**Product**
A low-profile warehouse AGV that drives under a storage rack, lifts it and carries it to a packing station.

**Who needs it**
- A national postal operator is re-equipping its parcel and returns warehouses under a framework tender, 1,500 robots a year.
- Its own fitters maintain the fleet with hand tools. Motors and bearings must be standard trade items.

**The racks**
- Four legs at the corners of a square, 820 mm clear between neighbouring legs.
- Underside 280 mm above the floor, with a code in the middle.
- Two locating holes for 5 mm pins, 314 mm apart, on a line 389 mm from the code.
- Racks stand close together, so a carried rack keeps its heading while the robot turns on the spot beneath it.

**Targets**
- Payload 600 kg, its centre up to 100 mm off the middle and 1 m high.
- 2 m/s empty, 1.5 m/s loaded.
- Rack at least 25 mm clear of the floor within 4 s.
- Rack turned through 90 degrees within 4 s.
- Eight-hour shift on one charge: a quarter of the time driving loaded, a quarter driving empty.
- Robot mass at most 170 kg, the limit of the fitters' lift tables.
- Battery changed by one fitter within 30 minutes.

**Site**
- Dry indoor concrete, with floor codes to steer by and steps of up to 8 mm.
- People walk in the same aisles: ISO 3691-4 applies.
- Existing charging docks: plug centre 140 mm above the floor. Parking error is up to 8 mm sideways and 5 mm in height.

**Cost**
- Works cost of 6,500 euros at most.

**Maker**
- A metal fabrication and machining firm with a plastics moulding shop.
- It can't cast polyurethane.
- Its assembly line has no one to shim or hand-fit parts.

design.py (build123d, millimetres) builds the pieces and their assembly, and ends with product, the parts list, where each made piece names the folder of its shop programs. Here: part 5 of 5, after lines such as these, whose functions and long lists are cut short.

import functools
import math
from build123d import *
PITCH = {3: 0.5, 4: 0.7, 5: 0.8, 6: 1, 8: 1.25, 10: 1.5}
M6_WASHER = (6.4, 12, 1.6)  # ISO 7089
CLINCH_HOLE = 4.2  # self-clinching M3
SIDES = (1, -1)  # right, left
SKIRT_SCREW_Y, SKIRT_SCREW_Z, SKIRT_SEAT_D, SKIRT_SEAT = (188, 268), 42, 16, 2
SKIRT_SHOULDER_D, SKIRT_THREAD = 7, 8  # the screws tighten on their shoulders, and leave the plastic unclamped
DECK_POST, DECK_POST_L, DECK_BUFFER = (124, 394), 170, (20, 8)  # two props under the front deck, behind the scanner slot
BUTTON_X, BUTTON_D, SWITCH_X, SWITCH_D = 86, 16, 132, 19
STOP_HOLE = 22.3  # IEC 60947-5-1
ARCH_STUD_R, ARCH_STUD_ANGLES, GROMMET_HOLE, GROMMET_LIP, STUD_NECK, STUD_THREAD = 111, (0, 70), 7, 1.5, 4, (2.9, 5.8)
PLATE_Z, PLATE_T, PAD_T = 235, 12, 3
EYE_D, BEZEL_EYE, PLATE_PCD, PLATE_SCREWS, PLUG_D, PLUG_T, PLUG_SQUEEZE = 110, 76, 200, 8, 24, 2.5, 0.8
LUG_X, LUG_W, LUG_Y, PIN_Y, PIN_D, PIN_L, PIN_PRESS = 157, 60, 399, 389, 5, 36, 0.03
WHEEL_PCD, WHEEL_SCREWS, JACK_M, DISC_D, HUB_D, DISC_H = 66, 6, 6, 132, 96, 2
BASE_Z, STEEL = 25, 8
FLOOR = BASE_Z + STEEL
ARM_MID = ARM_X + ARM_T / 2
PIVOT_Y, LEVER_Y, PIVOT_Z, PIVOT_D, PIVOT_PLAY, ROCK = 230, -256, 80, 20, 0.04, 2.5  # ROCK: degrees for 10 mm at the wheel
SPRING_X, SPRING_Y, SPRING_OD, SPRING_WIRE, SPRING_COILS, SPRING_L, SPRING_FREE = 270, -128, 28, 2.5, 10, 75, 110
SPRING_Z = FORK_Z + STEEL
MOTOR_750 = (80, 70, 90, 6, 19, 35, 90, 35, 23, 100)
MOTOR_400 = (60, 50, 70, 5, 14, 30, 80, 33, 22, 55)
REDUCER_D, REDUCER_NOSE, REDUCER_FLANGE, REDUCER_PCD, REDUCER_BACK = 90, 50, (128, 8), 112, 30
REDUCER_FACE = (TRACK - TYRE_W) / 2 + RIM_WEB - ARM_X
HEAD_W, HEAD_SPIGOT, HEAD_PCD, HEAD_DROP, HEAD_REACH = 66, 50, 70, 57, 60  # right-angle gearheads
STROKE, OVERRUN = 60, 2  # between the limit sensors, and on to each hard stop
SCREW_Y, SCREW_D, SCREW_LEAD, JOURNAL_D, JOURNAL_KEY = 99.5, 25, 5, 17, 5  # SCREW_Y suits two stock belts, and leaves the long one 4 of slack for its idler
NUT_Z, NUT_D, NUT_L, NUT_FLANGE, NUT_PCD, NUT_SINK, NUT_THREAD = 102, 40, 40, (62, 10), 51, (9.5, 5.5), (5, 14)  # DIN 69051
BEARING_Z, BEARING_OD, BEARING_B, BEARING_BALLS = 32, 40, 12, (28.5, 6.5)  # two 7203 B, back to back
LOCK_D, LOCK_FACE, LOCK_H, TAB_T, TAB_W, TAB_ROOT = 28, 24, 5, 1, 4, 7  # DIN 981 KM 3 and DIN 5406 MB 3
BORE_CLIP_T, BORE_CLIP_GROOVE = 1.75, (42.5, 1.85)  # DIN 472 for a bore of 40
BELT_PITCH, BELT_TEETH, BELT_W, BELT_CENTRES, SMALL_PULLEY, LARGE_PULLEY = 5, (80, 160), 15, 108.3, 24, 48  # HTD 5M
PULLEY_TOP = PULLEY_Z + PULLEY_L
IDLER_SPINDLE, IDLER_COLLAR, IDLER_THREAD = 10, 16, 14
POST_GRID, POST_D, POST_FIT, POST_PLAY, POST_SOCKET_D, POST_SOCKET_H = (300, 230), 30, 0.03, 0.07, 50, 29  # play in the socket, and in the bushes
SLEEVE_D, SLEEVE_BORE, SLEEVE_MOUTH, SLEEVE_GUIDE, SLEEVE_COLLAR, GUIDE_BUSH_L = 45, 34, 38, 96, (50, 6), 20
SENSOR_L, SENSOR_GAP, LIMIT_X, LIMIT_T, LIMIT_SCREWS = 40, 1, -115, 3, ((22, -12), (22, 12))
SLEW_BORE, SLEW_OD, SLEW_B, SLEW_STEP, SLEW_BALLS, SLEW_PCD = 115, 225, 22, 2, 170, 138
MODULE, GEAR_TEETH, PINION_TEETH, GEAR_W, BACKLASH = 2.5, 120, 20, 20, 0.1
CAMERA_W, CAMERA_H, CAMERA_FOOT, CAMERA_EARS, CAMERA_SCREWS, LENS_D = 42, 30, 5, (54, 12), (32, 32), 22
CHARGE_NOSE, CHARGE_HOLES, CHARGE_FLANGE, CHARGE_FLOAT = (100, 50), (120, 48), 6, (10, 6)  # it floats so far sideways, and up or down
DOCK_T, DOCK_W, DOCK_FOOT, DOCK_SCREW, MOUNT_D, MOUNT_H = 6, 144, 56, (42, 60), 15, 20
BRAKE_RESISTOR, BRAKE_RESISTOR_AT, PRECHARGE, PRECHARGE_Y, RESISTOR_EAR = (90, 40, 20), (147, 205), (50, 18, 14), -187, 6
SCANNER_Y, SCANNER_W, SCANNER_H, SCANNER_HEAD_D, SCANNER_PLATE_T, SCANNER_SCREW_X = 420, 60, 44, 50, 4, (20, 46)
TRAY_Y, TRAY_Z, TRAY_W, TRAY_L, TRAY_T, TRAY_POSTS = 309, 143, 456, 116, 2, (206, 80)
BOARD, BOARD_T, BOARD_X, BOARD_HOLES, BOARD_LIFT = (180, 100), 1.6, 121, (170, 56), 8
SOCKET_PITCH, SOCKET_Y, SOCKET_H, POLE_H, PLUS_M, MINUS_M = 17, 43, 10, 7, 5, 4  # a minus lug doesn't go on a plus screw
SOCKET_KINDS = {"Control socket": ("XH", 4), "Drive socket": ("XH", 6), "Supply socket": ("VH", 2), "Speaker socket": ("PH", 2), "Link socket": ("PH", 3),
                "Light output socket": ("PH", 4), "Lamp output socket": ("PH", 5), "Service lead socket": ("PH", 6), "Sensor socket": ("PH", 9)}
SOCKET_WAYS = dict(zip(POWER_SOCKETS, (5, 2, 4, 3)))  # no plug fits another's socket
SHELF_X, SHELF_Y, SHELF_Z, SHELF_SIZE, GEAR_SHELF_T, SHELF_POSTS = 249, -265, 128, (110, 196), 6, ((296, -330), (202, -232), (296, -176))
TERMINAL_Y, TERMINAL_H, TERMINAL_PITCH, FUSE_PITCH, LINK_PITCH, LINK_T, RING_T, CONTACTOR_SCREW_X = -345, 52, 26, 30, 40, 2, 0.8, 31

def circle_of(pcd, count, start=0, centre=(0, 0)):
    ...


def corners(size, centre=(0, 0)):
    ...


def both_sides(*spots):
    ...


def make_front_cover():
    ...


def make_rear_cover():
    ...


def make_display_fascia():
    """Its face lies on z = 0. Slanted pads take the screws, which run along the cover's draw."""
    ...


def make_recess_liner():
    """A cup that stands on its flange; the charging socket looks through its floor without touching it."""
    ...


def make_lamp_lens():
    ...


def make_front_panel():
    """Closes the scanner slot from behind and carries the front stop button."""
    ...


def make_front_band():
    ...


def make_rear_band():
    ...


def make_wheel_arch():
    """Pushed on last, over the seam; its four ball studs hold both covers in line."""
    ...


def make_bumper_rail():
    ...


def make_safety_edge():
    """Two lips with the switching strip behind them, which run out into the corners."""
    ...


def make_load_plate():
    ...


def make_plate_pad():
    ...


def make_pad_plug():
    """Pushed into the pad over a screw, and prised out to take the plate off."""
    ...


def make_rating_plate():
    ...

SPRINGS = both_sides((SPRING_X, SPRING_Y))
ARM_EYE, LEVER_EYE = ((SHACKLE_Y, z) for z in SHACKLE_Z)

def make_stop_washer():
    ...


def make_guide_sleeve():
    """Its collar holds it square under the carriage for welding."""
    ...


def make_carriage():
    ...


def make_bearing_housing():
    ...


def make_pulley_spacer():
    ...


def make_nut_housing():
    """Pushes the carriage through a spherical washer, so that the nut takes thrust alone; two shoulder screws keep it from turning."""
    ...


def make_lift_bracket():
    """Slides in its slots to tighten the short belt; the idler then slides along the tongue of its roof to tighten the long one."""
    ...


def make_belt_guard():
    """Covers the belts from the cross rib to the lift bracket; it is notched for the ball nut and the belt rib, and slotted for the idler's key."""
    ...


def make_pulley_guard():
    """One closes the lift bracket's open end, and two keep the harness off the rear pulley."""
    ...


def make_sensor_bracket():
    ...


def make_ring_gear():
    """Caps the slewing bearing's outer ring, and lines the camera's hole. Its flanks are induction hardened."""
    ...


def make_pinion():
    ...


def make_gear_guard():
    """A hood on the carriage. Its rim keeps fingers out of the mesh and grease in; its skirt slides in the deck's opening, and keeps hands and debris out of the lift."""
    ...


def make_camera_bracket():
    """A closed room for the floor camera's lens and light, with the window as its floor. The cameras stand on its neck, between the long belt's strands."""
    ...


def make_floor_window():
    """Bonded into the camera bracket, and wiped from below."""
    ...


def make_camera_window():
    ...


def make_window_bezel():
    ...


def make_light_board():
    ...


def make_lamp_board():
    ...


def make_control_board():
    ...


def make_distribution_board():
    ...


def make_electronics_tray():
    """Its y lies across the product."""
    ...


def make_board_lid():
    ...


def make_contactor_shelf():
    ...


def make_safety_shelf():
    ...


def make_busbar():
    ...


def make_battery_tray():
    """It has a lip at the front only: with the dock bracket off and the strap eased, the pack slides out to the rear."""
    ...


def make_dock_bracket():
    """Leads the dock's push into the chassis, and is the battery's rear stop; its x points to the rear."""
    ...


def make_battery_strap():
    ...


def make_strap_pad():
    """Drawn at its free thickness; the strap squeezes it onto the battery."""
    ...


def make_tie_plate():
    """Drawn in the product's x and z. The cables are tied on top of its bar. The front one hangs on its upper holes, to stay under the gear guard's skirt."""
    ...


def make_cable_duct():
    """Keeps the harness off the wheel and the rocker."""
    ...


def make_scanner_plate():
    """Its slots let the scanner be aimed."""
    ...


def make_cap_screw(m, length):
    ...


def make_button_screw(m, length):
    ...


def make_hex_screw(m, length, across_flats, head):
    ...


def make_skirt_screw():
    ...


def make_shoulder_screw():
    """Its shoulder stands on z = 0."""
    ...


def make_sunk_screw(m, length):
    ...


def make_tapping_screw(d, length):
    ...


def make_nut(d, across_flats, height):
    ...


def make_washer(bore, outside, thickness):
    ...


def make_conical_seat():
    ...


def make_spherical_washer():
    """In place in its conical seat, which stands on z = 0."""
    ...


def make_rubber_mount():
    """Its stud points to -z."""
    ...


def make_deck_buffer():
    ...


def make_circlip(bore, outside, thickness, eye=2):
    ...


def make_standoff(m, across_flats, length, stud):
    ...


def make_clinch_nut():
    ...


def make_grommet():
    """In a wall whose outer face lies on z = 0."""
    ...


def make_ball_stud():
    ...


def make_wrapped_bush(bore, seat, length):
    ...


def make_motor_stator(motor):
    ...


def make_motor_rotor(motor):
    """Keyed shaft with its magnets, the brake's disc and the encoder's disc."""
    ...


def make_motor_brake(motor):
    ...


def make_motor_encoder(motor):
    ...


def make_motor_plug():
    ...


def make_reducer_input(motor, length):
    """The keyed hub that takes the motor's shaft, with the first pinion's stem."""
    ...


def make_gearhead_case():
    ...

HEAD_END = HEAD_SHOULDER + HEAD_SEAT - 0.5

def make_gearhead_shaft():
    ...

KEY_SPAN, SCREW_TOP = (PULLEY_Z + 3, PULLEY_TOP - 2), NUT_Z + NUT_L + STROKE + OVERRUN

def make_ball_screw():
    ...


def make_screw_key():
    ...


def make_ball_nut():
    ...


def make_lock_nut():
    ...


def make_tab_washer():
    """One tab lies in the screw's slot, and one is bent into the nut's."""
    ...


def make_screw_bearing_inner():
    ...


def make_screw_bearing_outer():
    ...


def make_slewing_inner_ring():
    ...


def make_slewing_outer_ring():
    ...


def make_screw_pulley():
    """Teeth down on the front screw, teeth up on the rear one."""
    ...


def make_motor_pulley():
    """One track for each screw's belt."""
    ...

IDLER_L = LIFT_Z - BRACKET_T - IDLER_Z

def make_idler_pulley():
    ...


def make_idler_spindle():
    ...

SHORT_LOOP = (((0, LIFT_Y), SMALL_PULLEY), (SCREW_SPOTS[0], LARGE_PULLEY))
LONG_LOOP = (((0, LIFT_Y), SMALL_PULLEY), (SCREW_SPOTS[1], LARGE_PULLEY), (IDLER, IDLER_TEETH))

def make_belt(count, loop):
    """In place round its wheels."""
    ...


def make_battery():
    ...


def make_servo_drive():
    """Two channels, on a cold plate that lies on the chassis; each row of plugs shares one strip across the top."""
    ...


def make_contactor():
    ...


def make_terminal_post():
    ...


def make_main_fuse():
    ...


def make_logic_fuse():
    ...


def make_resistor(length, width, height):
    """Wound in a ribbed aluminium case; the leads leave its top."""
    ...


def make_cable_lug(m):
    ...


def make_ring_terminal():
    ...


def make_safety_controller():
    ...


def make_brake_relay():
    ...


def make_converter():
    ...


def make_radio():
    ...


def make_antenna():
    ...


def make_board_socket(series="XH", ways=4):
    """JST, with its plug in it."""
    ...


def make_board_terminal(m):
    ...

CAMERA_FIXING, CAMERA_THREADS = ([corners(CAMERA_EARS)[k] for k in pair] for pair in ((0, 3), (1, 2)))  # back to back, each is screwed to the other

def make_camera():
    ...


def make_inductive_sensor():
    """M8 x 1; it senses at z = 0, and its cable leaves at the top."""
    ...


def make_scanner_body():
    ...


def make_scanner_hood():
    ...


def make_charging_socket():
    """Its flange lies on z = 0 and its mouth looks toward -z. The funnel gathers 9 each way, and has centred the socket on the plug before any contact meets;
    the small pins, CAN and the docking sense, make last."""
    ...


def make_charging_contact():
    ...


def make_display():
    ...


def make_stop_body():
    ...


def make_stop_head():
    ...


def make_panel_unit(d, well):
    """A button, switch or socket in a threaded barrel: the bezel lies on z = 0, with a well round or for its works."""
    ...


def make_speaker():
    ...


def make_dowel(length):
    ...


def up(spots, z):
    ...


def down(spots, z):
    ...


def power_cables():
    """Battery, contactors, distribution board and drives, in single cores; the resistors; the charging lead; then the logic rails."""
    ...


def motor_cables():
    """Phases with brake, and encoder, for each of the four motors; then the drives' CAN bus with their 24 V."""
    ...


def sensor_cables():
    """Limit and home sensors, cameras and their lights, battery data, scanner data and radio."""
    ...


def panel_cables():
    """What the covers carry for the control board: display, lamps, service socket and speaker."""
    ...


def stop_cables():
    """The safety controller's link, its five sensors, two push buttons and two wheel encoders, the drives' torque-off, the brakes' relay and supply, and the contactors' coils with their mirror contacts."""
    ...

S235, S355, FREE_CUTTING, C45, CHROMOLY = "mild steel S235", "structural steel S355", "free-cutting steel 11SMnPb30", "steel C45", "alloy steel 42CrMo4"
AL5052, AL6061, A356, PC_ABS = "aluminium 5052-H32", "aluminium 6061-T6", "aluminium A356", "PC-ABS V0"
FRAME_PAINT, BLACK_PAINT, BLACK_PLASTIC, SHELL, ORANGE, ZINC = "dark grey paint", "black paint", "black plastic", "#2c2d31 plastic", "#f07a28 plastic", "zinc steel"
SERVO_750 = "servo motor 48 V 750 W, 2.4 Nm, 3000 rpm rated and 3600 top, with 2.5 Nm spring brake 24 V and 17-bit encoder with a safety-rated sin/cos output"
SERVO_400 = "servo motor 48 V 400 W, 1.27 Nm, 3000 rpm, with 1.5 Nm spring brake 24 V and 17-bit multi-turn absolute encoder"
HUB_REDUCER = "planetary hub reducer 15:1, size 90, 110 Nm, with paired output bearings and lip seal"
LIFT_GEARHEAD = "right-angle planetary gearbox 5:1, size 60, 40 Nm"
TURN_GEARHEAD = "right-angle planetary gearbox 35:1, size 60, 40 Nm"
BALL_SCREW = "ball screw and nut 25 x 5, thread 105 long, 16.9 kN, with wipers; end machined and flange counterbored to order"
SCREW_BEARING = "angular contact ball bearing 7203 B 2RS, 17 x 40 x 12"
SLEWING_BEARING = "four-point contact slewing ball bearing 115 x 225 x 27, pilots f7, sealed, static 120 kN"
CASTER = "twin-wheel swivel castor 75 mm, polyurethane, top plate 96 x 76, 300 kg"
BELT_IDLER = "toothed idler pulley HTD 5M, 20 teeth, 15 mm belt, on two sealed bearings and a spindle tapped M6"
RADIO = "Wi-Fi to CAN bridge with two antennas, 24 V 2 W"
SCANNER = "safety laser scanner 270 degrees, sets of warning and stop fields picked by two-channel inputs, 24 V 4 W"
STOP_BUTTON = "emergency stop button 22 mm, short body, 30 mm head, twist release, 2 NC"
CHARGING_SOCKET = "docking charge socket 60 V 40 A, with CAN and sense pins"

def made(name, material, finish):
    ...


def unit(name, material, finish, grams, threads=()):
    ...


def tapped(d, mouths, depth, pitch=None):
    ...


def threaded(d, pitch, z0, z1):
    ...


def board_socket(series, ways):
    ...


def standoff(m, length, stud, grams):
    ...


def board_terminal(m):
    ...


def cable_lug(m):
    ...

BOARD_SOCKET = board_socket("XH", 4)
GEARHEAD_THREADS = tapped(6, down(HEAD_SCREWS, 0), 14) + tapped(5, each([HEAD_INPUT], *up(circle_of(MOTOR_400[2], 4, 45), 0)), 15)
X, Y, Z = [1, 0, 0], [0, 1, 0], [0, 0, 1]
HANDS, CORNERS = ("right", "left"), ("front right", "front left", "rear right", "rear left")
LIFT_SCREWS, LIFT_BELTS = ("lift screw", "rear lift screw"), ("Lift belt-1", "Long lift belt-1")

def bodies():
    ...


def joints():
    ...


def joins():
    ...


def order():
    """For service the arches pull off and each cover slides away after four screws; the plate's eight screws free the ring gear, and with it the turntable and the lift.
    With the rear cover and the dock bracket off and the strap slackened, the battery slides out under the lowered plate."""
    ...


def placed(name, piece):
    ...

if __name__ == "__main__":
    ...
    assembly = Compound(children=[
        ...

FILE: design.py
        *placed("Post screw", make_sunk_screw(8, 20)),  # Post screw
        *placed("Stop washer", make_stop_washer()),  # Stop washer
        *placed("Stop washer screw", make_sunk_screw(6, 16)),  # Stop washer screw
        *placed("Bearing housing", make_bearing_housing()),  # Bearing housing
        *placed("Bearing housing screw", make_hex_screw(6, 16, 10, 4)),  # Bearing housing screw
        *placed("Screw bearing inner ring", make_screw_bearing_inner()),  # Screw bearing inner ring
        *placed("Screw bearing outer ring", make_screw_bearing_outer()),  # Screw bearing outer ring
        *placed("Bearing circlip", make_circlip(34.5, BORE_CLIP_GROOVE[0], BORE_CLIP_T)),  # Bearing circlip
        *placed("Ball screw", make_ball_screw()),  # Ball screw
        *placed("Ball nut", make_ball_nut()),  # Ball nut
        *placed("Screw key", make_screw_key()),  # Screw key
        *placed("Tab washer", make_tab_washer()),  # Tab washer
        *placed("Lock nut", make_lock_nut()),  # Lock nut
        *placed("Pulley spacer", make_pulley_spacer()),  # Pulley spacer
        *placed("Screw pulley", make_screw_pulley()),  # Screw pulley
        *placed("Motor pulley", make_motor_pulley()),  # Motor pulley
        *placed("Lift belt", make_belt(BELT_TEETH[0], SHORT_LOOP)),  # Lift belt
        *placed("Long lift belt", make_belt(BELT_TEETH[1], LONG_LOOP)),  # Long lift belt
        *placed("Idler pulley", make_idler_pulley()),  # Idler pulley
        *placed("Idler spindle", make_idler_spindle()),  # Idler spindle
        *placed("Idler washer", make_washer(*M6_WASHER)),  # Idler washer
        *placed("Idler screw", make_button_screw(6, 16)),  # Idler screw
        *placed("Ball nut screw", make_cap_screw(5, 16)),  # Ball nut screw
        *placed("Nut housing", make_nut_housing()),  # Nut housing
        *placed("Conical seat", make_conical_seat()),  # Conical seat
        *placed("Spherical washer", make_spherical_washer()),  # Spherical washer
        *placed("Nut housing screw", make_shoulder_screw()),  # Nut housing screw
        *placed("Lift bracket", make_lift_bracket()),  # Lift bracket
        *placed("Lift bracket screw", make_cap_screw(6, 12)),  # Lift bracket screw
        *placed("Lift gearhead case", make_gearhead_case()),  # Lift gearhead case
        *placed("Lift gearhead shaft", make_gearhead_shaft()),  # Lift gearhead shaft
        *placed("Lift gearhead input", make_reducer_input(MOTOR_400, HEAD_REACH - 10.5)),  # Lift gearhead input
        *placed("Lift gearhead screw", make_button_screw(6, 16)),  # Lift gearhead screw
        *placed("Lift motor stator", make_motor_stator(MOTOR_400)),  # Lift motor stator
        *placed("Lift motor rotor", make_motor_rotor(MOTOR_400)),  # Lift motor rotor
        *placed("Lift motor brake", make_motor_brake(MOTOR_400)),  # Lift motor brake
        *placed("Lift motor encoder", make_motor_encoder(MOTOR_400)),  # Lift motor encoder
        *placed("Lift motor plug", make_motor_plug()),  # Lift motor plug
        *placed("Shaft washer", make_washer(6.4, 20, 1.5)),  # Shaft washer
        *placed("Shaft screw", make_button_screw(6, 12)),  # Shaft screw
        *placed("Small motor screw", make_cap_screw(5, 20)),  # Small motor screw
        *placed("Belt guard", make_belt_guard()),  # Belt guard
        *placed("Belt guard screw", make_button_screw(4, 8)),  # Belt guard screw
        *placed("Pulley guard", make_pulley_guard()),  # Pulley guard
        *placed("Pulley guard screw", make_button_screw(4, 8)),  # Pulley guard screw
        *placed("Sensor bracket", make_sensor_bracket()),  # Sensor bracket
        *placed("Sensor bracket screw", make_cap_screw(4, 10)),  # Sensor bracket screw
        *placed("Inductive sensor", make_inductive_sensor()),  # Inductive sensor
        *placed("Sensor nut", make_nut(8, 13, 4)),  # Sensor nut
        *placed("Carriage", make_carriage()),  # Carriage
        *placed("Guide sleeve", make_guide_sleeve()),  # Guide sleeve
        *placed("Guide bush", make_wrapped_bush(POST_D, SLEEVE_BORE, GUIDE_BUSH_L)),  # Guide bush
        *placed("Turn gearhead case", make_gearhead_case()),  # Turn gearhead case
        *placed("Turn gearhead shaft", make_gearhead_shaft()),  # Turn gearhead shaft
        *placed("Turn gearhead input", make_reducer_input(MOTOR_400, HEAD_REACH - 10.5)),  # Turn gearhead input
        *placed("Turn gearhead screw", make_cap_screw(6, 25)),  # Turn gearhead screw
        *placed("Turn motor stator", make_motor_stator(MOTOR_400)),  # Turn motor stator
        *placed("Turn motor rotor", make_motor_rotor(MOTOR_400)),  # Turn motor rotor
        *placed("Turn motor brake", make_motor_brake(MOTOR_400)),  # Turn motor brake
        *placed("Turn motor encoder", make_motor_encoder(MOTOR_400)),  # Turn motor encoder
        *placed("Turn motor plug", make_motor_plug()),  # Turn motor plug
        *placed("Pinion", make_pinion()),  # Pinion
        *placed("Slewing bearing inner ring", make_slewing_inner_ring()),  # Slewing bearing inner ring
        *placed("Slewing bearing outer ring", make_slewing_outer_ring()),  # Slewing bearing outer ring
        *placed("Slewing bearing screw", make_cap_screw(8, 25)),  # Slewing bearing screw
        *placed("Camera window", make_camera_window()),  # Camera window
        *placed("Window bezel", make_window_bezel()),  # Window bezel
        *placed("Window screw", make_button_screw(4, 12)),  # Window screw
        *placed("Gear guard", make_gear_guard()),  # Gear guard
        *placed("Gear guard screw", make_button_screw(4, 8)),  # Gear guard screw
        *placed("Ring gear", make_ring_gear()),  # Ring gear
        *placed("Load plate", make_load_plate()),  # Load plate
        *placed("Plate screw", make_sunk_screw(8, 30)),  # Plate screw
        *placed("Plate pad", make_plate_pad()),  # Plate pad
        *placed("Pad plug", make_pad_plug()),  # Pad plug
        *placed("Rating plate", make_rating_plate()),  # Rating plate
        *placed("Locating pin", make_dowel(PIN_L)),  # Locating pin
        *placed("Camera bracket", make_camera_bracket()),  # Camera bracket
        *placed("Floor window", make_floor_window()),  # Floor window
        *placed("Camera bracket screw", make_sunk_screw(5, 16)),  # Camera bracket screw
        *placed("Code camera", make_camera()),  # Code camera
        *placed("Camera screw", make_cap_screw(3, 10)),  # Camera screw
        *placed("Light board", make_light_board()),  # Light board
        *placed("Light socket", make_board_socket()),  # Light socket
        *placed("Light screw", make_cap_screw(3, 6)),  # Light screw
        *placed("Floor light screw", make_cap_screw(3, 40)),  # Floor light screw
        *placed("Servo drive", make_servo_drive()),  # Servo drive
        *placed("Servo drive screw", make_cap_screw(4, 10)),  # Servo drive screw
        *placed("Brake resistor", make_resistor(*BRAKE_RESISTOR)),  # Brake resistor
        *placed("Brake resistor screw", make_cap_screw(4, 10)),  # Brake resistor screw
        *placed("Tray post", make_standoff(5, 8, TRAY_Z - FLOOR, 8)),  # Tray post
        *placed("Electronics tray", make_electronics_tray()),  # Electronics tray
        *placed("Tray screw", make_button_screw(5, 10)),  # Tray screw
        *placed("Board standoff", make_washer(3, CLINCH_HOLE, TRAY_T + BOARD_LIFT)),  # Board standoff
        *placed("Clinch nut", make_clinch_nut()),  # Clinch nut
        *placed("Control board", make_control_board()),  # Control board
        *placed("Distribution board", make_distribution_board()),  # Distribution board
        *placed("Board screw", make_cap_screw(3, 6)),  # Board screw
        *placed("Control socket", make_board_socket(*SOCKET_KINDS["Control socket"])),  # Control socket
        *placed("Drive socket", make_board_socket(*SOCKET_KINDS["Drive socket"])),  # Drive socket
        *placed("Supply socket", make_board_socket(*SOCKET_KINDS["Supply socket"])),  # Supply socket
        *placed("Speaker socket", make_board_socket(*SOCKET_KINDS["Speaker socket"])),  # Speaker socket
        *placed("Link socket", make_board_socket(*SOCKET_KINDS["Link socket"])),  # Link socket
        *placed("Light output socket", make_board_socket(*SOCKET_KINDS["Light output socket"])),  # Light output socket
        *placed("Lamp output socket", make_board_socket(*SOCKET_KINDS["Lamp output socket"])),  # Lamp output socket
        *placed("Service lead socket", make_board_socket(*SOCKET_KINDS["Service lead socket"])),  # Service lead socket
        *placed("Sensor socket", make_board_socket(*SOCKET_KINDS["Sensor socket"])),  # Sensor socket
        *placed("Converter socket", make_board_socket("XH", SOCKET_WAYS["Converter socket"])),  # Converter socket
        *placed("Feed socket", make_board_socket("XH", SOCKET_WAYS["Feed socket"])),  # Feed socket
        *placed("Distribution socket", make_board_socket("XH", SOCKET_WAYS["Distribution socket"])),  # Distribution socket
        *placed("Switch socket", make_board_socket("XH", SOCKET_WAYS["Switch socket"])),  # Switch socket
        *placed("Plus terminal", make_board_terminal(PLUS_M)),  # Plus terminal
        *placed("Plus lug", make_cable_lug(PLUS_M)),  # Plus lug
        *placed("Plus screw", make_cap_screw(PLUS_M, 8)),  # Plus screw
        *placed("Minus terminal", make_board_terminal(MINUS_M)),  # Minus terminal
        *placed("Minus lug", make_cable_lug(MINUS_M)),  # Minus lug
        *placed("Minus screw", make_cap_screw(MINUS_M, 8)),  # Minus screw
        *placed("Board lid", make_board_lid()),  # Board lid
        *placed("Lid screw", make_cap_screw(3, 5)),  # Lid screw
        *placed("Radio", make_radio()),  # Radio
        *placed("Antenna", make_antenna()),  # Antenna
        *placed("Radio screw", make_cap_screw(3, 6)),  # Radio screw
        *placed("Scanner plate", make_scanner_plate()),  # Scanner plate
        *placed("Laser scanner", make_scanner_body()),  # Laser scanner
        *placed("Scanner hood", make_scanner_hood()),  # Scanner hood
        *placed("Scanner screw", make_sunk_screw(4, 10)),  # Scanner screw
        *placed("Scanner plate screw", make_cap_screw(5, 12)),  # Scanner plate screw
        *placed("Battery tray", make_battery_tray()),  # Battery tray
        *placed("Battery tray screw", make_sunk_screw(4, 10)),  # Battery tray screw
        *placed("Battery", make_battery()),  # Battery
        *placed("Battery strap", make_battery_strap()),  # Battery strap
        *placed("Strap pad", make_strap_pad()),  # Strap pad
        *placed("Strap screw", make_cap_screw(6, 10)),  # Strap screw
        *placed("Contactor shelf", make_contactor_shelf()),  # Contactor shelf
        *placed("Safety shelf", make_safety_shelf()),  # Safety shelf
        *placed("Shelf post", make_standoff(5, 8, SHELF_Z - FLOOR, 8)),  # Shelf post
        *placed("Shelf screw", make_sunk_screw(5, 16)),  # Shelf screw
        *placed("Terminal post", make_terminal_post()),  # Terminal post
        *placed("Contactor", make_contactor()),  # Contactor
        *placed("Precharge resistor", make_resistor(*PRECHARGE)),  # Precharge resistor
        *placed("Logic fuse", make_logic_fuse()),  # Logic fuse
        *placed("Safety controller", make_safety_controller()),  # Safety controller
        *placed("Brake relay", make_brake_relay()),  # Brake relay
        *placed("Converter", make_converter()),  # Converter
        *placed("Switchgear screw", make_cap_screw(4, 8)),  # Switchgear screw
        *placed("Main fuse", make_main_fuse()),  # Main fuse
        *placed("Busbar", make_busbar()),  # Busbar
        *placed("Cable lug", make_cable_lug(6)),  # Cable lug
        *placed("Ring terminal", make_ring_terminal()),  # Ring terminal
        *placed("Terminal screw", make_cap_screw(6, 12)),  # Terminal screw
        *placed("Cable duct", make_cable_duct()),  # Cable duct
        *placed("Duct screw", make_button_screw(4, 8)),  # Duct screw
        *placed("Tie plate", make_tie_plate()),  # Tie plate
        *placed("Tie plate screw", make_button_screw(4, 8)),  # Tie plate screw
        *placed("Deck post", make_standoff(6, 10, DECK_POST_L, 8)),  # Deck post
        *placed("Deck buffer", make_deck_buffer()),  # Deck buffer
        *placed("Front cover", make_front_cover()),  # Front cover
        *placed("Rear cover", make_rear_cover()),  # Rear cover
        *placed("Front band", make_front_band()),  # Front band
        *placed("Rear band", make_rear_band()),  # Rear band
        *placed("Bumper rail", make_bumper_rail()),  # Bumper rail
        *placed("Safety edge", make_safety_edge()),  # Safety edge
        *placed("Rail screw", make_button_screw(4, 8)),  # Rail screw
        *placed("Skirt screw", make_skirt_screw()),  # Skirt screw
        *placed("Wheel arch", make_wheel_arch()),  # Wheel arch
        *placed("Arch grommet", make_grommet()),  # Arch grommet
        *placed("Arch stud", make_ball_stud()),  # Arch stud
        *placed("Front panel", make_front_panel()),  # Front panel
        *placed("Panel screw", make_tapping_screw(4.2, 13)),  # Panel screw
        *placed("Lamp lens", make_lamp_lens()),  # Lamp lens
        *placed("Lamp board", make_lamp_board()),  # Lamp board
        *placed("Lamp socket", make_board_socket()),  # Lamp socket
        *placed("Lamp screw", make_tapping_screw(4.2, 13)),  # Lamp screw
        *placed("Push button", make_panel_unit(BUTTON_D, 1)),  # Push button
        *placed("Push button nut", make_nut(BUTTON_D, 19, 2.5)),  # Push button nut
        *placed("Power switch", make_panel_unit(SWITCH_D, 1)),  # Power switch
        *placed("Service socket", make_panel_unit(SWITCH_D, 8)),  # Service socket
        *placed("Switch nut", make_nut(SWITCH_D, 22, 2.5)),  # Switch nut
        *placed("Speaker", make_speaker()),  # Speaker
        *placed("Stop disc", make_washer(STOP_HOLE, 44, 1)),  # Stop disc
        *placed("Stop button", make_stop_body()),  # Stop button
        *placed("Stop button head", make_stop_head()),  # Stop button head
        *placed("Stop button nut", make_nut(22, 26, 4)),  # Stop button nut
        *placed("Display fascia", make_display_fascia()),  # Display fascia
        *placed("Fascia screw", make_tapping_screw(4.2, 13)),  # Fascia screw
        *placed("Display", make_display()),  # Display
        *placed("Display screw", make_tapping_screw(2.9, 9.5)),  # Display screw
        *placed("Recess liner", make_recess_liner()),  # Recess liner
        *placed("Liner screw", make_tapping_screw(4.2, 13)),  # Liner screw
        *placed("Dock bracket", make_dock_bracket()),  # Dock bracket
        *placed("Dock bracket screw", make_cap_screw(8, 14)),  # Dock bracket screw
        *placed("Charging socket", make_charging_socket()),  # Charging socket
        *placed("Charging contact", make_charging_contact()),  # Charging contact
        *placed("Rubber mount", make_rubber_mount()),  # Rubber mount
        *placed("Charging socket screw", make_sunk_screw(4, 10)),  # Charging socket screw
    ])

    product = {
        "name": "Low-profile warehouse AGV, 600 kg",
        "yearly": 1500,
        "pieces": {
            **made("Base plate", S355, FRAME_PAINT),
            **made("Girder", S355, FRAME_PAINT),
            **made("Cross rib", S355, FRAME_PAINT),
            **made("Belt rib", S355, FRAME_PAINT),
            **made("Side rail", S355, FRAME_PAINT),
            **made("Post socket", S355, FRAME_PAINT),
            **made("Rocker arm", S355, BLACK_PAINT),
            **made("Caster lever", S355, BLACK_PAINT),
            **made("Rocker hub", S355, BLACK_PAINT),
            **made("Caster shelf", S355, BLACK_PAINT),
            **made("Spring fork", S355, BLACK_PAINT),
            "Pivot bush": unit("flanged composite bush 20 x 23 x 16.5, flange 30", "bronze and PTFE on steel", "tin-plated steel", 16),
            **made("Pivot pin", CHROMOLY, "blackened steel"),
            "Pivot circlip": {**unit("shaft circlip DIN 471 20 x 1.2", "spring steel", "blackened steel", 1.3), "flexible": True},
            **made("Pivot block", AL6061, "aluminium"),
            "Pivot block dowel": {"bought": "ISO2338 5x16"},
            "Pivot block screw": {"bought": "ISO4762 M8x25"},
            "Shackle bush": unit("wrapped composite bush 12 x 14 x 12", "bronze and PTFE on steel", "tin-plated steel", 3.6),
            **made("Shackle plate", S355, "blackened steel"),
            **made("Shackle pin", CHROMOLY, "blackened steel"),
            "Shackle circlip": {**unit("shaft circlip DIN 471 12 x 1", "spring steel", "blackened steel", 0.5), "flexible": True},
            **made("Spring post", FREE_CUTTING, ZINC),
            "Stop buffer": unit("rubber buffer ring 24 x 12 x 12, 80 Shore A", "rubber NBR", "black rubber", 5),
            **made("Rocker spring", "spring steel", "blackened steel"),
            **made("Spring cap", AL6061, "aluminium"),
            "Spring cap screw": {"bought": "ISO4762 M6x16"},
            "Hub reducer housing": unit(HUB_REDUCER, "steel", "blackened steel", 1900, tapped(6, up(circle_of(MOTOR_750[2], 4, 45), -REDUCER_BACK), 15)),
            "Hub reducer output": unit(HUB_REDUCER, "steel", "ground steel", 1400, tapped(8, down(circle_of(WHEEL_PCD, WHEEL_SCREWS), REDUCER_FACE), 15)),
            "Hub reducer input": unit(HUB_REDUCER, "steel", "ground steel", 190),
            "Hub reducer screw": {"bought": "ISO4762 M8x20"},
            "Wheel motor stator": unit(SERVO_750, "aluminium", BLACK_PAINT, 1600),
            "Wheel motor rotor": unit(SERVO_750, "steel", "ground steel", 800),
            "Wheel motor brake": unit(SERVO_750, "steel", "grey steel", 650),
            "Wheel motor encoder": unit(SERVO_750, "PA6", BLACK_PLASTIC, 90),
            "Wheel motor plug": unit(SERVO_750, "PA6", BLACK_PLASTIC, 15),
            "Wheel motor screw": {"bought": "ISO4762 M6x20"},
            **made("Wheel rim", A356, BLACK_PAINT),
            **made("Tyre", "rubber NR", "black rubber"),
            "Wheel screw": {"bought": "ISO4762 M8x20", "finish": "blackened steel"},
            "Caster plate": unit(CASTER, "steel", ZINC, 490),
            "Caster fork": unit(CASTER, "steel", ZINC, 470),
            "Caster wheel": unit(CASTER, "PA6", "dark grey plastic", 340),
            "Caster screw": {"bought": "ISO4762 M8x16"},
            **made("Guide post", C45, "ground steel"),
            "Post screw": {"bought": "ISO10642 M8x20"},
            **made("Stop washer", FREE_CUTTING, ZINC),
            "Stop washer screw": {"bought": "ISO10642 M6x16"},
            **made("Bearing housing", AL6061, "aluminium"),
            "Bearing housing screw": {"bought": "ISO4017 M6x16"},  # a spanner reaches them under the pulley
            "Screw bearing inner ring": unit(SCREW_BEARING, "bearing steel", "ground steel", 32),
            "Screw bearing outer ring": unit(SCREW_BEARING, "bearing steel", "ground steel", 33),
            "Bearing circlip": {**unit("bore circlip DIN 472 40 x 1.75", "spring steel", "blackened steel", 5), "flexible": True},
            "Ball screw": unit(BALL_SCREW, "bearing steel", "bright steel", 500, threaded(SCREW_D, SCREW_LEAD, PULLEY_TOP, SCREW_TOP) + threaded(JOURNAL_D, 1, BASE_Z, BEARING_Z + 1)),
            "Ball nut": unit(BALL_SCREW, "bearing steel", "grey steel", 350, tapped(SCREW_D, [Location()], NUT_L, SCREW_LEAD)),
            "Screw key": unit("parallel key DIN 6885 A 5 x 5 x 32", "steel C45", "bright steel", 6),
            "Tab washer": unit("tab washer MB 3 for a shaft of 17", "steel", "blackened steel", 2),
            "Lock nut": unit("slotted round nut KM 3, M17 x 1", "steel", "blackened steel", 13, tapped(JOURNAL_D, [Location()], LOCK_H, 1)),
            **made("Pulley spacer", FREE_CUTTING, "blackened steel"),
            "Screw pulley": unit("timing pulley HTD 5M, 48 teeth, 15 mm belt, bore 17, keyway", "aluminium", "aluminium", 225),
            "Motor pulley": unit("double timing pulley HTD 5M, 24 teeth, two 15 mm belts, bore 16, keyway", "aluminium", "aluminium", 85),
            "Lift belt": {**unit("timing belt HTD 5M, 15 wide, endless, 400 long, 80 teeth", "rubber", "black rubber", 21), "flexible": True},
            "Long lift belt": {**unit("timing belt HTD 5M, 15 wide, endless, 800 long, 160 teeth", "rubber", "black rubber", 42), "flexible": True},
            "Idler pulley": unit(BELT_IDLER, "aluminium", "aluminium", 30),
            "Idler spindle": unit(BELT_IDLER, "steel", ZINC, 25, tapped(6, down([(0, 0)], IDLER_L), IDLER_THREAD)),
            "Idler washer": {"bought": "ISO7089 M6"},
            "Idler screw": {"bought": "ISO7380 M6x16"},
            "Ball nut screw": {"bought": "ISO4762 M5x16"},
            **made("Nut housing", AL6061, "aluminium"),
            "Conical seat": unit("conical seat DIN 6319 D 35, case-hardened", "steel", "blackened steel", 130),
            "Spherical washer": unit("spherical washer DIN 6319 C 31, case-hardened", "steel", "blackened steel", 100),
            "Nut housing screw": unit("shoulder screw 8 x 20, M6, ISO 7379, 12.9", "alloy steel 12.9", "blackened steel", 15, threaded(6, PITCH[6], -11, 0)),
            **made("Lift bracket", S235, ZINC),
            "Lift bracket screw": {"bought": "ISO4762 M6x12"},
            "Lift gearhead case": unit(LIFT_GEARHEAD, "aluminium", "aluminium", 1100, GEARHEAD_THREADS),
            "Lift gearhead shaft": unit(LIFT_GEARHEAD, "steel", "ground steel", 400, tapped(6, down([(0, 0)], HEAD_END), 16)),
            "Lift gearhead input": unit(LIFT_GEARHEAD, "steel", "ground steel", 130),
            "Lift gearhead screw": {"bought": "ISO7380 M6x16"},

            "Lift motor stator": unit(SERVO_400, "aluminium", BLACK_PAINT, 850),
            "Lift motor rotor": unit(SERVO_400, "steel", "ground steel", 400),
            "Lift motor brake": unit(SERVO_400, "steel", "grey steel", 380),
            "Lift motor encoder": unit(SERVO_400, "PA6", BLACK_PLASTIC, 60),
            "Lift motor plug": unit(SERVO_400, "PA6", BLACK_PLASTIC, 15),
            "Shaft washer": unit("large washer 6.4 x 20 x 1.5", "steel", ZINC, 3),
            "Shaft screw": {"bought": "ISO7380 M6x12"},
            "Small motor screw": {"bought": "ISO4762 M5x20"},
            **made("Belt guard", AL5052, "aluminium"),
            "Belt guard screw": {"bought": "ISO7380 M4x8"},
            **made("Pulley guard", AL5052, "aluminium"),
            "Pulley guard screw": {"bought": "ISO7380 M4x8"},
            **made("Sensor bracket", S235, ZINC),
            "Sensor bracket screw": {"bought": "ISO4762 M4x10"},
            "Inductive sensor": unit("inductive sensor M8 x 1, 24 V PNP, range 2 mm", "brass", "nickel", 15, threaded(8, 1, 0, SENSOR_L - 4)),
            "Sensor nut": {"bought": "ISO4035 M8x1"},
            **made("Carriage", S355, BLACK_PAINT),
            **made("Guide sleeve", S355, BLACK_PAINT),
            "Guide bush": unit("wrapped composite bush 30 x 34 x 20", "bronze and PTFE on steel", "tin-plated steel", 30),
            "Turn gearhead case": unit(TURN_GEARHEAD, "aluminium", "aluminium", 1300, GEARHEAD_THREADS),
            "Turn gearhead shaft": unit(TURN_GEARHEAD, "steel", "ground steel", 400, tapped(6, down([(0, 0)], HEAD_END), 16)),
            "Turn gearhead input": unit(TURN_GEARHEAD, "steel", "ground steel", 130),
            "Turn gearhead screw": {"bought": "ISO4762 M6x25"},
            "Turn motor stator": unit(SERVO_400, "aluminium", BLACK_PAINT, 850),
            "Turn motor rotor": unit(SERVO_400, "steel", "ground steel", 400),
            "Turn motor brake": unit(SERVO_400, "steel", "grey steel", 380),
            "Turn motor encoder": unit(SERVO_400, "PA6", BLACK_PLASTIC, 60),
            "Turn motor plug": unit(SERVO_400, "PA6", BLACK_PLASTIC, 15),
            **made("Pinion", CHROMOLY, "blackened steel"),
            "Slewing bearing inner ring": unit(SLEWING_BEARING, "bearing steel", "blackened steel", 2050),
            "Slewing bearing outer ring": unit(SLEWING_BEARING, "bearing steel", "blackened steel", 2650, tapped(8, up(circle_of(PLATE_PCD, PLATE_SCREWS), SLEW_STEP), SLEW_B)),
            "Slewing bearing screw": {"bought": "ISO4762 M8x25"},
            **made("Camera window", "acrylic", "clear"),
            **made("Window bezel", "acrylic", BLACK_PLASTIC),
            "Window screw": {"bought": "ISO7380 M4x12", "finish": "stainless steel"},
            **made("Gear guard", "ABS", BLACK_PLASTIC),
            "Gear guard screw": {"bought": "ISO7380 M4x8"},
            **made("Ring gear", C45, "blackened steel"),
            **made("Load plate", AL6061, BLACK_PAINT),
            "Plate screw": {"bought": "ISO10642 M8x30"},
            **made("Plate pad", "rubber NBR", "#38393d rubber"),
            **made("Pad plug", "rubber NBR", "#38393d rubber"),
            **made("Rating plate", AL5052, "#6e7074 paint"),
            "Locating pin": unit("hardened dowel pin ISO 8734 5 x 36", "bearing steel 100Cr6", "blackened steel", 5.5),
            **made("Camera bracket", AL6061, "black anodised aluminium"),
            **made("Floor window", "acrylic", "clear"),
            "Camera bracket screw": {"bought": "ISO10642 M5x16"},
            "Code camera": unit("code-reading camera with lens, 24 V 3 W, CAN", "aluminium", BLACK_PAINT, 120, tapped(3, down(corners(CAMERA_SCREWS), CAMERA_H), 8) + tapped(3, up(CAMERA_THREADS, 0), CAMERA_FOOT)),
            "Camera screw": {"bought": "ISO4762 M3x10"},
            **made("Light board", "FR4", BLACK_PLASTIC),
            "Light socket": BOARD_SOCKET,
            "Light screw": {"bought": "ISO4762 M3x6"},
            "Floor light screw": {"bought": "ISO4762 M3x40"},
            "Servo drive": unit("two-axis servo drive 48 V, 2 x 20 A, 60 A peak, brake chopper, two-channel safe torque off, 24 V supply for logic and brake outputs, CAN", "aluminium", "dark grey paint", 620),
            "Servo drive screw": {"bought": "ISO4762 M4x10"},
            "Brake resistor": unit("aluminium-cased brake resistor 3.9 ohm, rated 100 W, 2 kJ a pulse", "aluminium", "aluminium", 150),
            "Brake resistor screw": {"bought": "ISO4762 M4x10"},
            "Tray post": standoff(5, TRAY_Z - FLOOR, 8, 46),
            **made("Electronics tray", AL5052, "aluminium"),
            "Tray screw": {"bought": "ISO7380 M5x10"},
            "Board standoff": {"bought": "STANDOFF M3x10"},
            "Clinch nut": {"bought": "CLINCH M3"},
            **made("Control board", "FR4", "green plastic"),
            **made("Distribution board", "FR4", "green plastic"),
            "Board screw": {"bought": "ISO4762 M3x6"},
            **{name: board_socket(*kind) for name, kind in SOCKET_KINDS.items()},
            **{name: board_socket("XH", ways) for name, ways in SOCKET_WAYS.items()},
            "Plus terminal": board_terminal(PLUS_M),
            "Plus lug": cable_lug(PLUS_M),
            "Plus screw": {"bought": "ISO4762 M5x8"},
            "Minus terminal": board_terminal(MINUS_M),
            "Minus lug": cable_lug(MINUS_M),
            "Minus screw": {"bought": "ISO4762 M4x8"},
            **made("Board lid", AL5052, "aluminium"),
            "Lid screw": {"bought": "ISO4762 M3x5"},
            "Radio": unit(RADIO, "aluminium", "dark grey paint", 80),
            "Antenna": unit(RADIO, "ABS", BLACK_PLASTIC, 6),
            "Radio screw": {"bought": "ISO4762 M3x6"},
            **made("Scanner plate", AL5052, "aluminium"),
            "Laser scanner": unit(SCANNER, "aluminium", BLACK_PAINT, 190, tapped(4, up(both_sides((SCANNER_SCREW_X[0], 0)), 0), 9)),
            "Scanner hood": unit(SCANNER, "PC", BLACK_PLASTIC, 60),
            "Scanner screw": {"bought": "ISO10642 M4x10"},
            "Scanner plate screw": {"bought": "ISO4762 M5x12"},
            **made("Battery tray", AL5052, "aluminium"),
            "Battery tray screw": {"bought": "ISO10642 M4x10"},
            "Battery": unit("lithium iron phosphate battery pack 48 V 30 Ah, with BMS protection and thermistor", "steel", "#2b4d8c paint", 14500),
            **made("Battery strap", AL5052, "aluminium"),
            **made("Strap pad", "foam", "black rubber"),
            "Strap screw": {"bought": "ISO4762 M6x10"},
            **made("Contactor shelf", AL6061, "aluminium"),
            **made("Safety shelf", AL6061, "aluminium"),
            "Shelf post": standoff(5, SHELF_Z - FLOOR, 8, 40),
            "Shelf screw": {"bought": "ISO10642 M5x16"},
            "Terminal post": unit("insulated terminal post M6, 100 A", "PA6-GF30", "red plastic", 35, tapped(6, down([(0, 0)], TERMINAL_H), 12)),
            "Contactor": unit("DC contactor 100 A, coil 24 V 3 W, with suppressor and mirror contact", "PA6-GF30", BLACK_PLASTIC, 190, tapped(6, down([(0, end * TERMINAL_PITCH / 2) for end in SIDES], TERMINAL_H), 12)),
            "Precharge resistor": unit("aluminium-cased resistor 22 ohm, rated 25 W", "aluminium", "aluminium", 30),
            "Logic fuse": unit("fuse holder with blade fuse 58 V 5 A", "PA6", BLACK_PLASTIC, 12),
            "Safety controller": unit("programmable safety controller 24 V 3 W, speed monitor for two sin/cos encoders, sixteen inputs, two 8.2 kohm edge inputs, sixteen timed outputs, CAN", "PA6", "yellow plastic", 220),
            "Brake relay": unit("safety relay module 24 V, two circuits of 6 A, each through two force-guided contacts in series, with feedback", "PA6", "yellow plastic", 90),
            "Converter": unit("DC-DC converter 48 V to 24 V, 5 A", "aluminium", "aluminium", 260),
            "Switchgear screw": {"bought": "ISO4762 M4x8"},
            "Main fuse": unit("bolt-down fuse MIDI 58 V 63 A", "copper", "tin-plated copper", 6),
            **made("Busbar", "copper", "copper"),
            "Cable lug": cable_lug(6),
            "Ring terminal": unit("sleeved ring lug for 1 mm2 wire on an M6 screw", "copper", "tin-plated copper", 1),
            "Terminal screw": {"bought": "ISO4762 M6x12"},
            **made("Cable duct", AL5052, "aluminium"),
            "Duct screw": {"bought": "ISO7380 M4x8"},
            **made("Tie plate", AL6061, "aluminium"),
            "Tie plate screw": {"bought": "ISO7380 M4x8"},
            "Deck post": standoff(6, DECK_POST_L, 8, 114),
            "Deck buffer": unit("rubber buffer 20 x 8 with an M6 stud", "rubber NR", "black rubber", 9, threaded(6, PITCH[6], -10, 0)),
            **made("Front cover", PC_ABS, SHELL),
            **made("Rear cover", PC_ABS, SHELL),
            **made("Front band", "ABS", ORANGE),
            **made("Rear band", "ABS", ORANGE),
            **made("Bumper rail", S235, ZINC),
            "Safety edge": unit("self-adhesive safety contact edge 36 x 14, 8.2 kohm, 700 long, with moulded ends", "rubber EPDM", "black rubber", 260),
            "Rail screw": {"bought": "ISO7380 M4x8"},
            "Skirt screw": unit("flanged button-head shoulder screw M5 x 8, shoulder 7 x 2", "steel", "blackened steel", 3, threaded(5, PITCH[5], -SKIRT_SEAT - SKIRT_THREAD, -SKIRT_SEAT)),
            **made("Wheel arch", "ABS", SHELL),
            "Arch grommet": unit("socket grommet for a 6 mm ball stud, hole 7, panel 4", "rubber EPDM", "black rubber", 0.4),
            "Arch stud": unit("self-tapping stud with a 6 mm ball end", "steel", ZINC, 2, threaded(STUD_THREAD[0], -1.1, GROMMET_LIP, GROMMET_LIP + STUD_THREAD[1])),
            **made("Front panel", AL5052, BLACK_PAINT),
            "Panel screw": {"bought": "TAPPING 4.2x13"},
            **made("Lamp lens", "PC", "#14b04a plastic"),
            **made("Lamp board", "FR4", "green plastic"),
            "Lamp socket": BOARD_SOCKET,
            "Lamp screw": {"bought": "TAPPING 4.2x13"},
            "Push button": unit("flush stainless pushbutton, 16 barrel, momentary, 3 A, lit 24 V", "stainless steel", "stainless steel", 14, threaded(BUTTON_D, 1, -14, 0)),
            "Push button nut": unit("hex lock nut M16x1", "brass", "nickel", 2, tapped(BUTTON_D, [Location()], 2.5, 1)),
            "Power switch": unit("panel switch 19 mm, latching, flush, 48 V 5 A", "aluminium", BLACK_PAINT, 18, threaded(SWITCH_D, 1, -14, 0)),
            "Service socket": unit("round panel socket 19 mm, four ways", "PA6", BLACK_PLASTIC, 12, threaded(SWITCH_D, 1, -14, 0)),
            "Switch nut": unit("hex lock nut M19x1", "brass", "nickel", 3, tapped(SWITCH_D, [Location()], 2.5, 1)),
            "Speaker": unit("speaker 36 mm, 8 ohm 1 W, with adhesive gasket", "ABS", BLACK_PLASTIC, 14),
            "Stop disc": unit("yellow backing disc 22 x 44", "ABS", "#f0c030 plastic", 1.2),
            "Stop button": unit(STOP_BUTTON, "PA6", "#f0c030 plastic", 18, threaded(22, 1.5, -13, 0)),
            "Stop button head": unit(STOP_BUTTON, "PA6", "#d8232e plastic", 9),
            "Stop button nut": unit("hex lock nut M22x1.5", "PA6", BLACK_PLASTIC, 1, tapped(22, [Location()], 4, 1.5)),
            **made("Display fascia", PC_ABS, SHELL),
            "Fascia screw": {"bought": "TAPPING 4.2x13"},
            "Display": unit("LCD module 4.3 inch, 24 V 1.5 W, CAN", "glass", "#8794a0 plastic", 110),
            "Display screw": {"bought": "TAPPING 2.9x9.5"},
            **made("Recess liner", PC_ABS, BLACK_PLASTIC),
            "Liner screw": {"bought": "TAPPING 4.2x13"},
            **made("Dock bracket", AL5052, "aluminium"),
            "Dock bracket screw": {"bought": "ISO4762 M8x14"},
            "Charging socket": unit(CHARGING_SOCKET, "PA6-GF30", BLACK_PLASTIC, 240, tapped(4, up(corners(CHARGE_HOLES), 0), CHARGE_FLANGE)),
            "Charging contact": unit(CHARGING_SOCKET, "copper", "silver", 20),
            "Rubber mount": unit("rubber buffer mount 15 x 20 M4, stud 6 mm and tapped hole", "steel", "black rubber", 8, threaded(4, PITCH[4], -CHARGE_FLANGE, 0) + tapped(4, down([(0, 0)], MOUNT_H), 5)),
            "Charging socket screw": {"bought": "ISO10642 M4x10"},
        },
        "bodies": bodies(),
        "joins": joins(),
        "joints": joints(),
        "stops": [{"joint": "lift", "at": -OVERRUN, "between": ["Guide sleeve-1", "Post socket-1"]}, {"joint": "lift", "at": STROKE + OVERRUN, "between": ["Guide sleeve-1", "Stop washer-1"]},
                  *[{"joint": f"{hand} rocker", "at": angle, "between": [f"Spring fork-{k}", f"{stop}-{k}"]} for k, hand in enumerate(HANDS, 1) for angle, stop in ((ROCK, "Stop buffer"), (-ROCK, "Spring cap"))]],
        "bends": [[f"Stop buffer-{k}", f"Spring fork-{k}"] for k in (1, 2)],
        "loops": [{"between": [f"{hand} shackle", f"{hand} lever"], "at": [side * ARM_MID, *LEVER_EYE], "axis": X} for side, hand in zip(SIDES, HANDS)],
        "springs": [{"copy": f"Rocker spring-{k + 1}", "from": [f"{hand} lever", [*SPRINGS[k], SPRING_Z]], "to": ["chassis", [*SPRINGS[k], SPRING_Z + SPRING_L]]} for k, hand in enumerate(HANDS)],
        "couples": [
            *[{"follows": f"{hand} rotor", "drive": f"{hand} wheel", "ratio": 15, "between": [f"Hub reducer input-{k}", f"Hub reducer output-{k}"], "unit": True} for k, hand in enumerate(HANDS, 1)],
            *[{"follows": screw, "drive": "lift", "ratio": -360 / SCREW_LEAD, "between": [f"Ball screw-{k}", f"Ball nut-{k}"], "unit": True} for k, screw in enumerate(LIFT_SCREWS, 1)],
            {"follows": "lift pulley", "drive": "lift screw", "between": ["Motor pulley-1", "Screw pulley-1"], "belt": LIFT_BELTS[0]},
            {"follows": "rear lift screw", "drive": "lift pulley", "between": ["Screw pulley-2", "Motor pulley-1"], "belt": LIFT_BELTS[1]},
            {"follows": "idler", "drive": "lift pulley", "between": ["Idler pulley-1", "Motor pulley-1"], "belt": LIFT_BELTS[1]},
            {"follows": "lift rotor", "drive": "lift pulley", "ratio": 5, "between": ["Lift gearhead input-1", "Lift gearhead shaft-1"], "unit": True},
            {"follows": "pinion", "drive": "turntable", "ratio": -GEAR_TEETH / PINION_TEETH, "between": ["Pinion-1", "Ring gear-1"]},
            {"follows": "turn rotor", "drive": "pinion", "ratio": 35, "between": ["Turn gearhead input-1", "Turn gearhead shaft-1"], "unit": True},
        ],
        # Wheel: 2.4 Nm x 15 x 0.94; 2 m/s is 3190 rpm. Loaded, it runs at 1.5 m/s, on ramps of 0.5 m/s2, and 1.2 for a protective stop.
        # Turntable: 1.27 Nm x 35 x 0.9 is the gearhead's 40 Nm (64 for a moment; the brake gives 53), x 6 x 0.96.
        # Lift: 1.27 Nm x 10 on a lead of 5, at 0.82, gives 13 kN, and 166 N in each belt of the 270 allowed. Payload and carriage ask 6.3 kN,
        #   and 8.7 with the load 100 to one side and a friction of 0.15 in the guides. Either belt alone holds the load.
        "drives": [
            *[{"joint": f"{hand} wheel", "by": [f"Wheel motor stator-{k}", f"Wheel motor rotor-{k}"], "rated": 34, "peak": 100, "speed": 1275, "brake": True} for k, hand in enumerate(HANDS, 1)],
            {"joint": "lift", "by": ["Lift motor stator-1", "Lift motor rotor-1"], "rated": 11000, "peak": 13000, "speed": 25, "brake": True},
            {"joint": "turntable", "by": ["Turn motor stator-1", "Turn motor rotor-1"], "rated": 230, "peak": 370, "speed": 45, "brake": True},
        ],
        "tools": [{"on": "Load plate-1", "at": [0, 0, PLATE_Z + PLATE_T + PAD_T], "payload_kg": 600}],
        "rolls": {"along": Y, "wheels": [[f"{hand} wheel", f"Tyre-{k}"] for k, hand in enumerate(HANDS, 1)] + [[f"{corner} caster", f"Caster wheel-{k}"] for k, corner in enumerate(CORNERS, 1)]},
        "carries": [{"on": ["Plate pad-1"], "newtons": 5900}],
        # 48 V drive rail: battery (30 Ah), 63 A fuse, contactors 1 and 2 in series, distribution board, two servo drives; 10 mm2 on bolted lugs throughout; limited to 60 A.
        #   Contactor 1 closes first and charges the drives through 22 ohm (2.5 A); contactor 2 bridges the resistor half a second later.
        #   Right drive: right wheel (20 A, 60 peak) and turntable (11 A, 17 peak). Left drive: left wheel and lift (11 A).
        #   What the battery can't take in braking, each drive's chopper sends to its 3.9 ohm resistor (860 W at 58 V; a loaded stop brings each 420 J).
        #   Each motor has one cable for its phases (2.5 mm2 at the wheels, else 1.5) and its brake, which the drive's brake output releases, and one for its encoder.
        # 48 V logic rail, 0.9 A, 1.6 at most: from the main fuse's far side, ahead of the contactors, through the 5 A logic fuse, the board's 3 A fuse and the power switch to the converter.
        # 24 V rail, 5 A: converter to the safety controller, to the brake relay, and through the distribution board's 4 A fuse to the control board (5 V and 3.3 V on board).
        #   Control board: one CAN bus to the drives and the safety controller, which only reports on it; another to the battery, display, cameras, scanner, radio and service socket;
        #   inputs for the two lift limits and the home sensor; outputs for two lamps, two camera lights and the speaker.
        #   The drives' bus cable carries 24 V (0.4 A) for their logic and encoders alone, which so stay alive with the contactors open.
        # Brake supply, 24 V: the drives' brake outputs are fed only by the brake relay, in one circuit for the wheels (0.9 A) and one for lift and turntable (0.6 A).
        #   Each has two force-guided contacts in series, which the safety controller switches on two channels and reads back.
        # Stop circuit: two stop buttons, two safety edges, the scanner, both push buttons and the contactors' mirror contacts go to the safety controller.
        #   On a stop the drives brake on their ramp; it watches that ramp, then takes their torque off on two channels and opens both brake circuits (category 1).
        #   After a scanner stop the robot goes on by itself when the field is clear. A stop button, an edge or an overspeed also drops both contactors, until the left push button resets it.
        #   While the right one is held, on two channels, with the torque off and under 0.3 m/s, the wheels' brake circuit alone is closed, for pushing.
        # Safe speed: each wheel encoder's sin/cos output has its own cable to the safety controller, which picks the scanner's field set from the two speeds, by wires in the scanner's safety cable.
        #   It stops the robot above 2 m/s, and above 0.1 m/s in reverse, which serves for docking alone: that stop takes 9 of the rear edge's 10 mm.
        # Run time: a quarter of it loaded (4.6 A), a quarter empty (1.9 A), starts, lifts and turns (0.6 A) and logic (0.9 A) are 3.1 A; nine tenths of 30 Ah last 8.7 h.
        # Charging, 54 V 16 A: socket straight to the battery's own charge port, which stays dead until the sense pin finds the dock.
        # The cables are tied to the ducts and tie plates, and those to the covers have plugs and 250 mm to spare; ties and loops are not drawn
        "cables": power_cables() + motor_cables() + sensor_cables() + panel_cables() + stop_cables(),
        "order": order(),
        "show": [
            {"move": {"roll": 500}, "seconds": 2},
            {"move": {"lift": STROKE}, "seconds": 2.5},
            {"move": {"turntable": 180}, "seconds": 4},
            {"move": {"roll": 1000}, "seconds": 2},
            {"move": {"lift": 0}, "seconds": 2.5},
        ],
        "spec": {"size": [650, 940, None], "grams": 135000, "volts": 48, "run_hours": 8},
    }
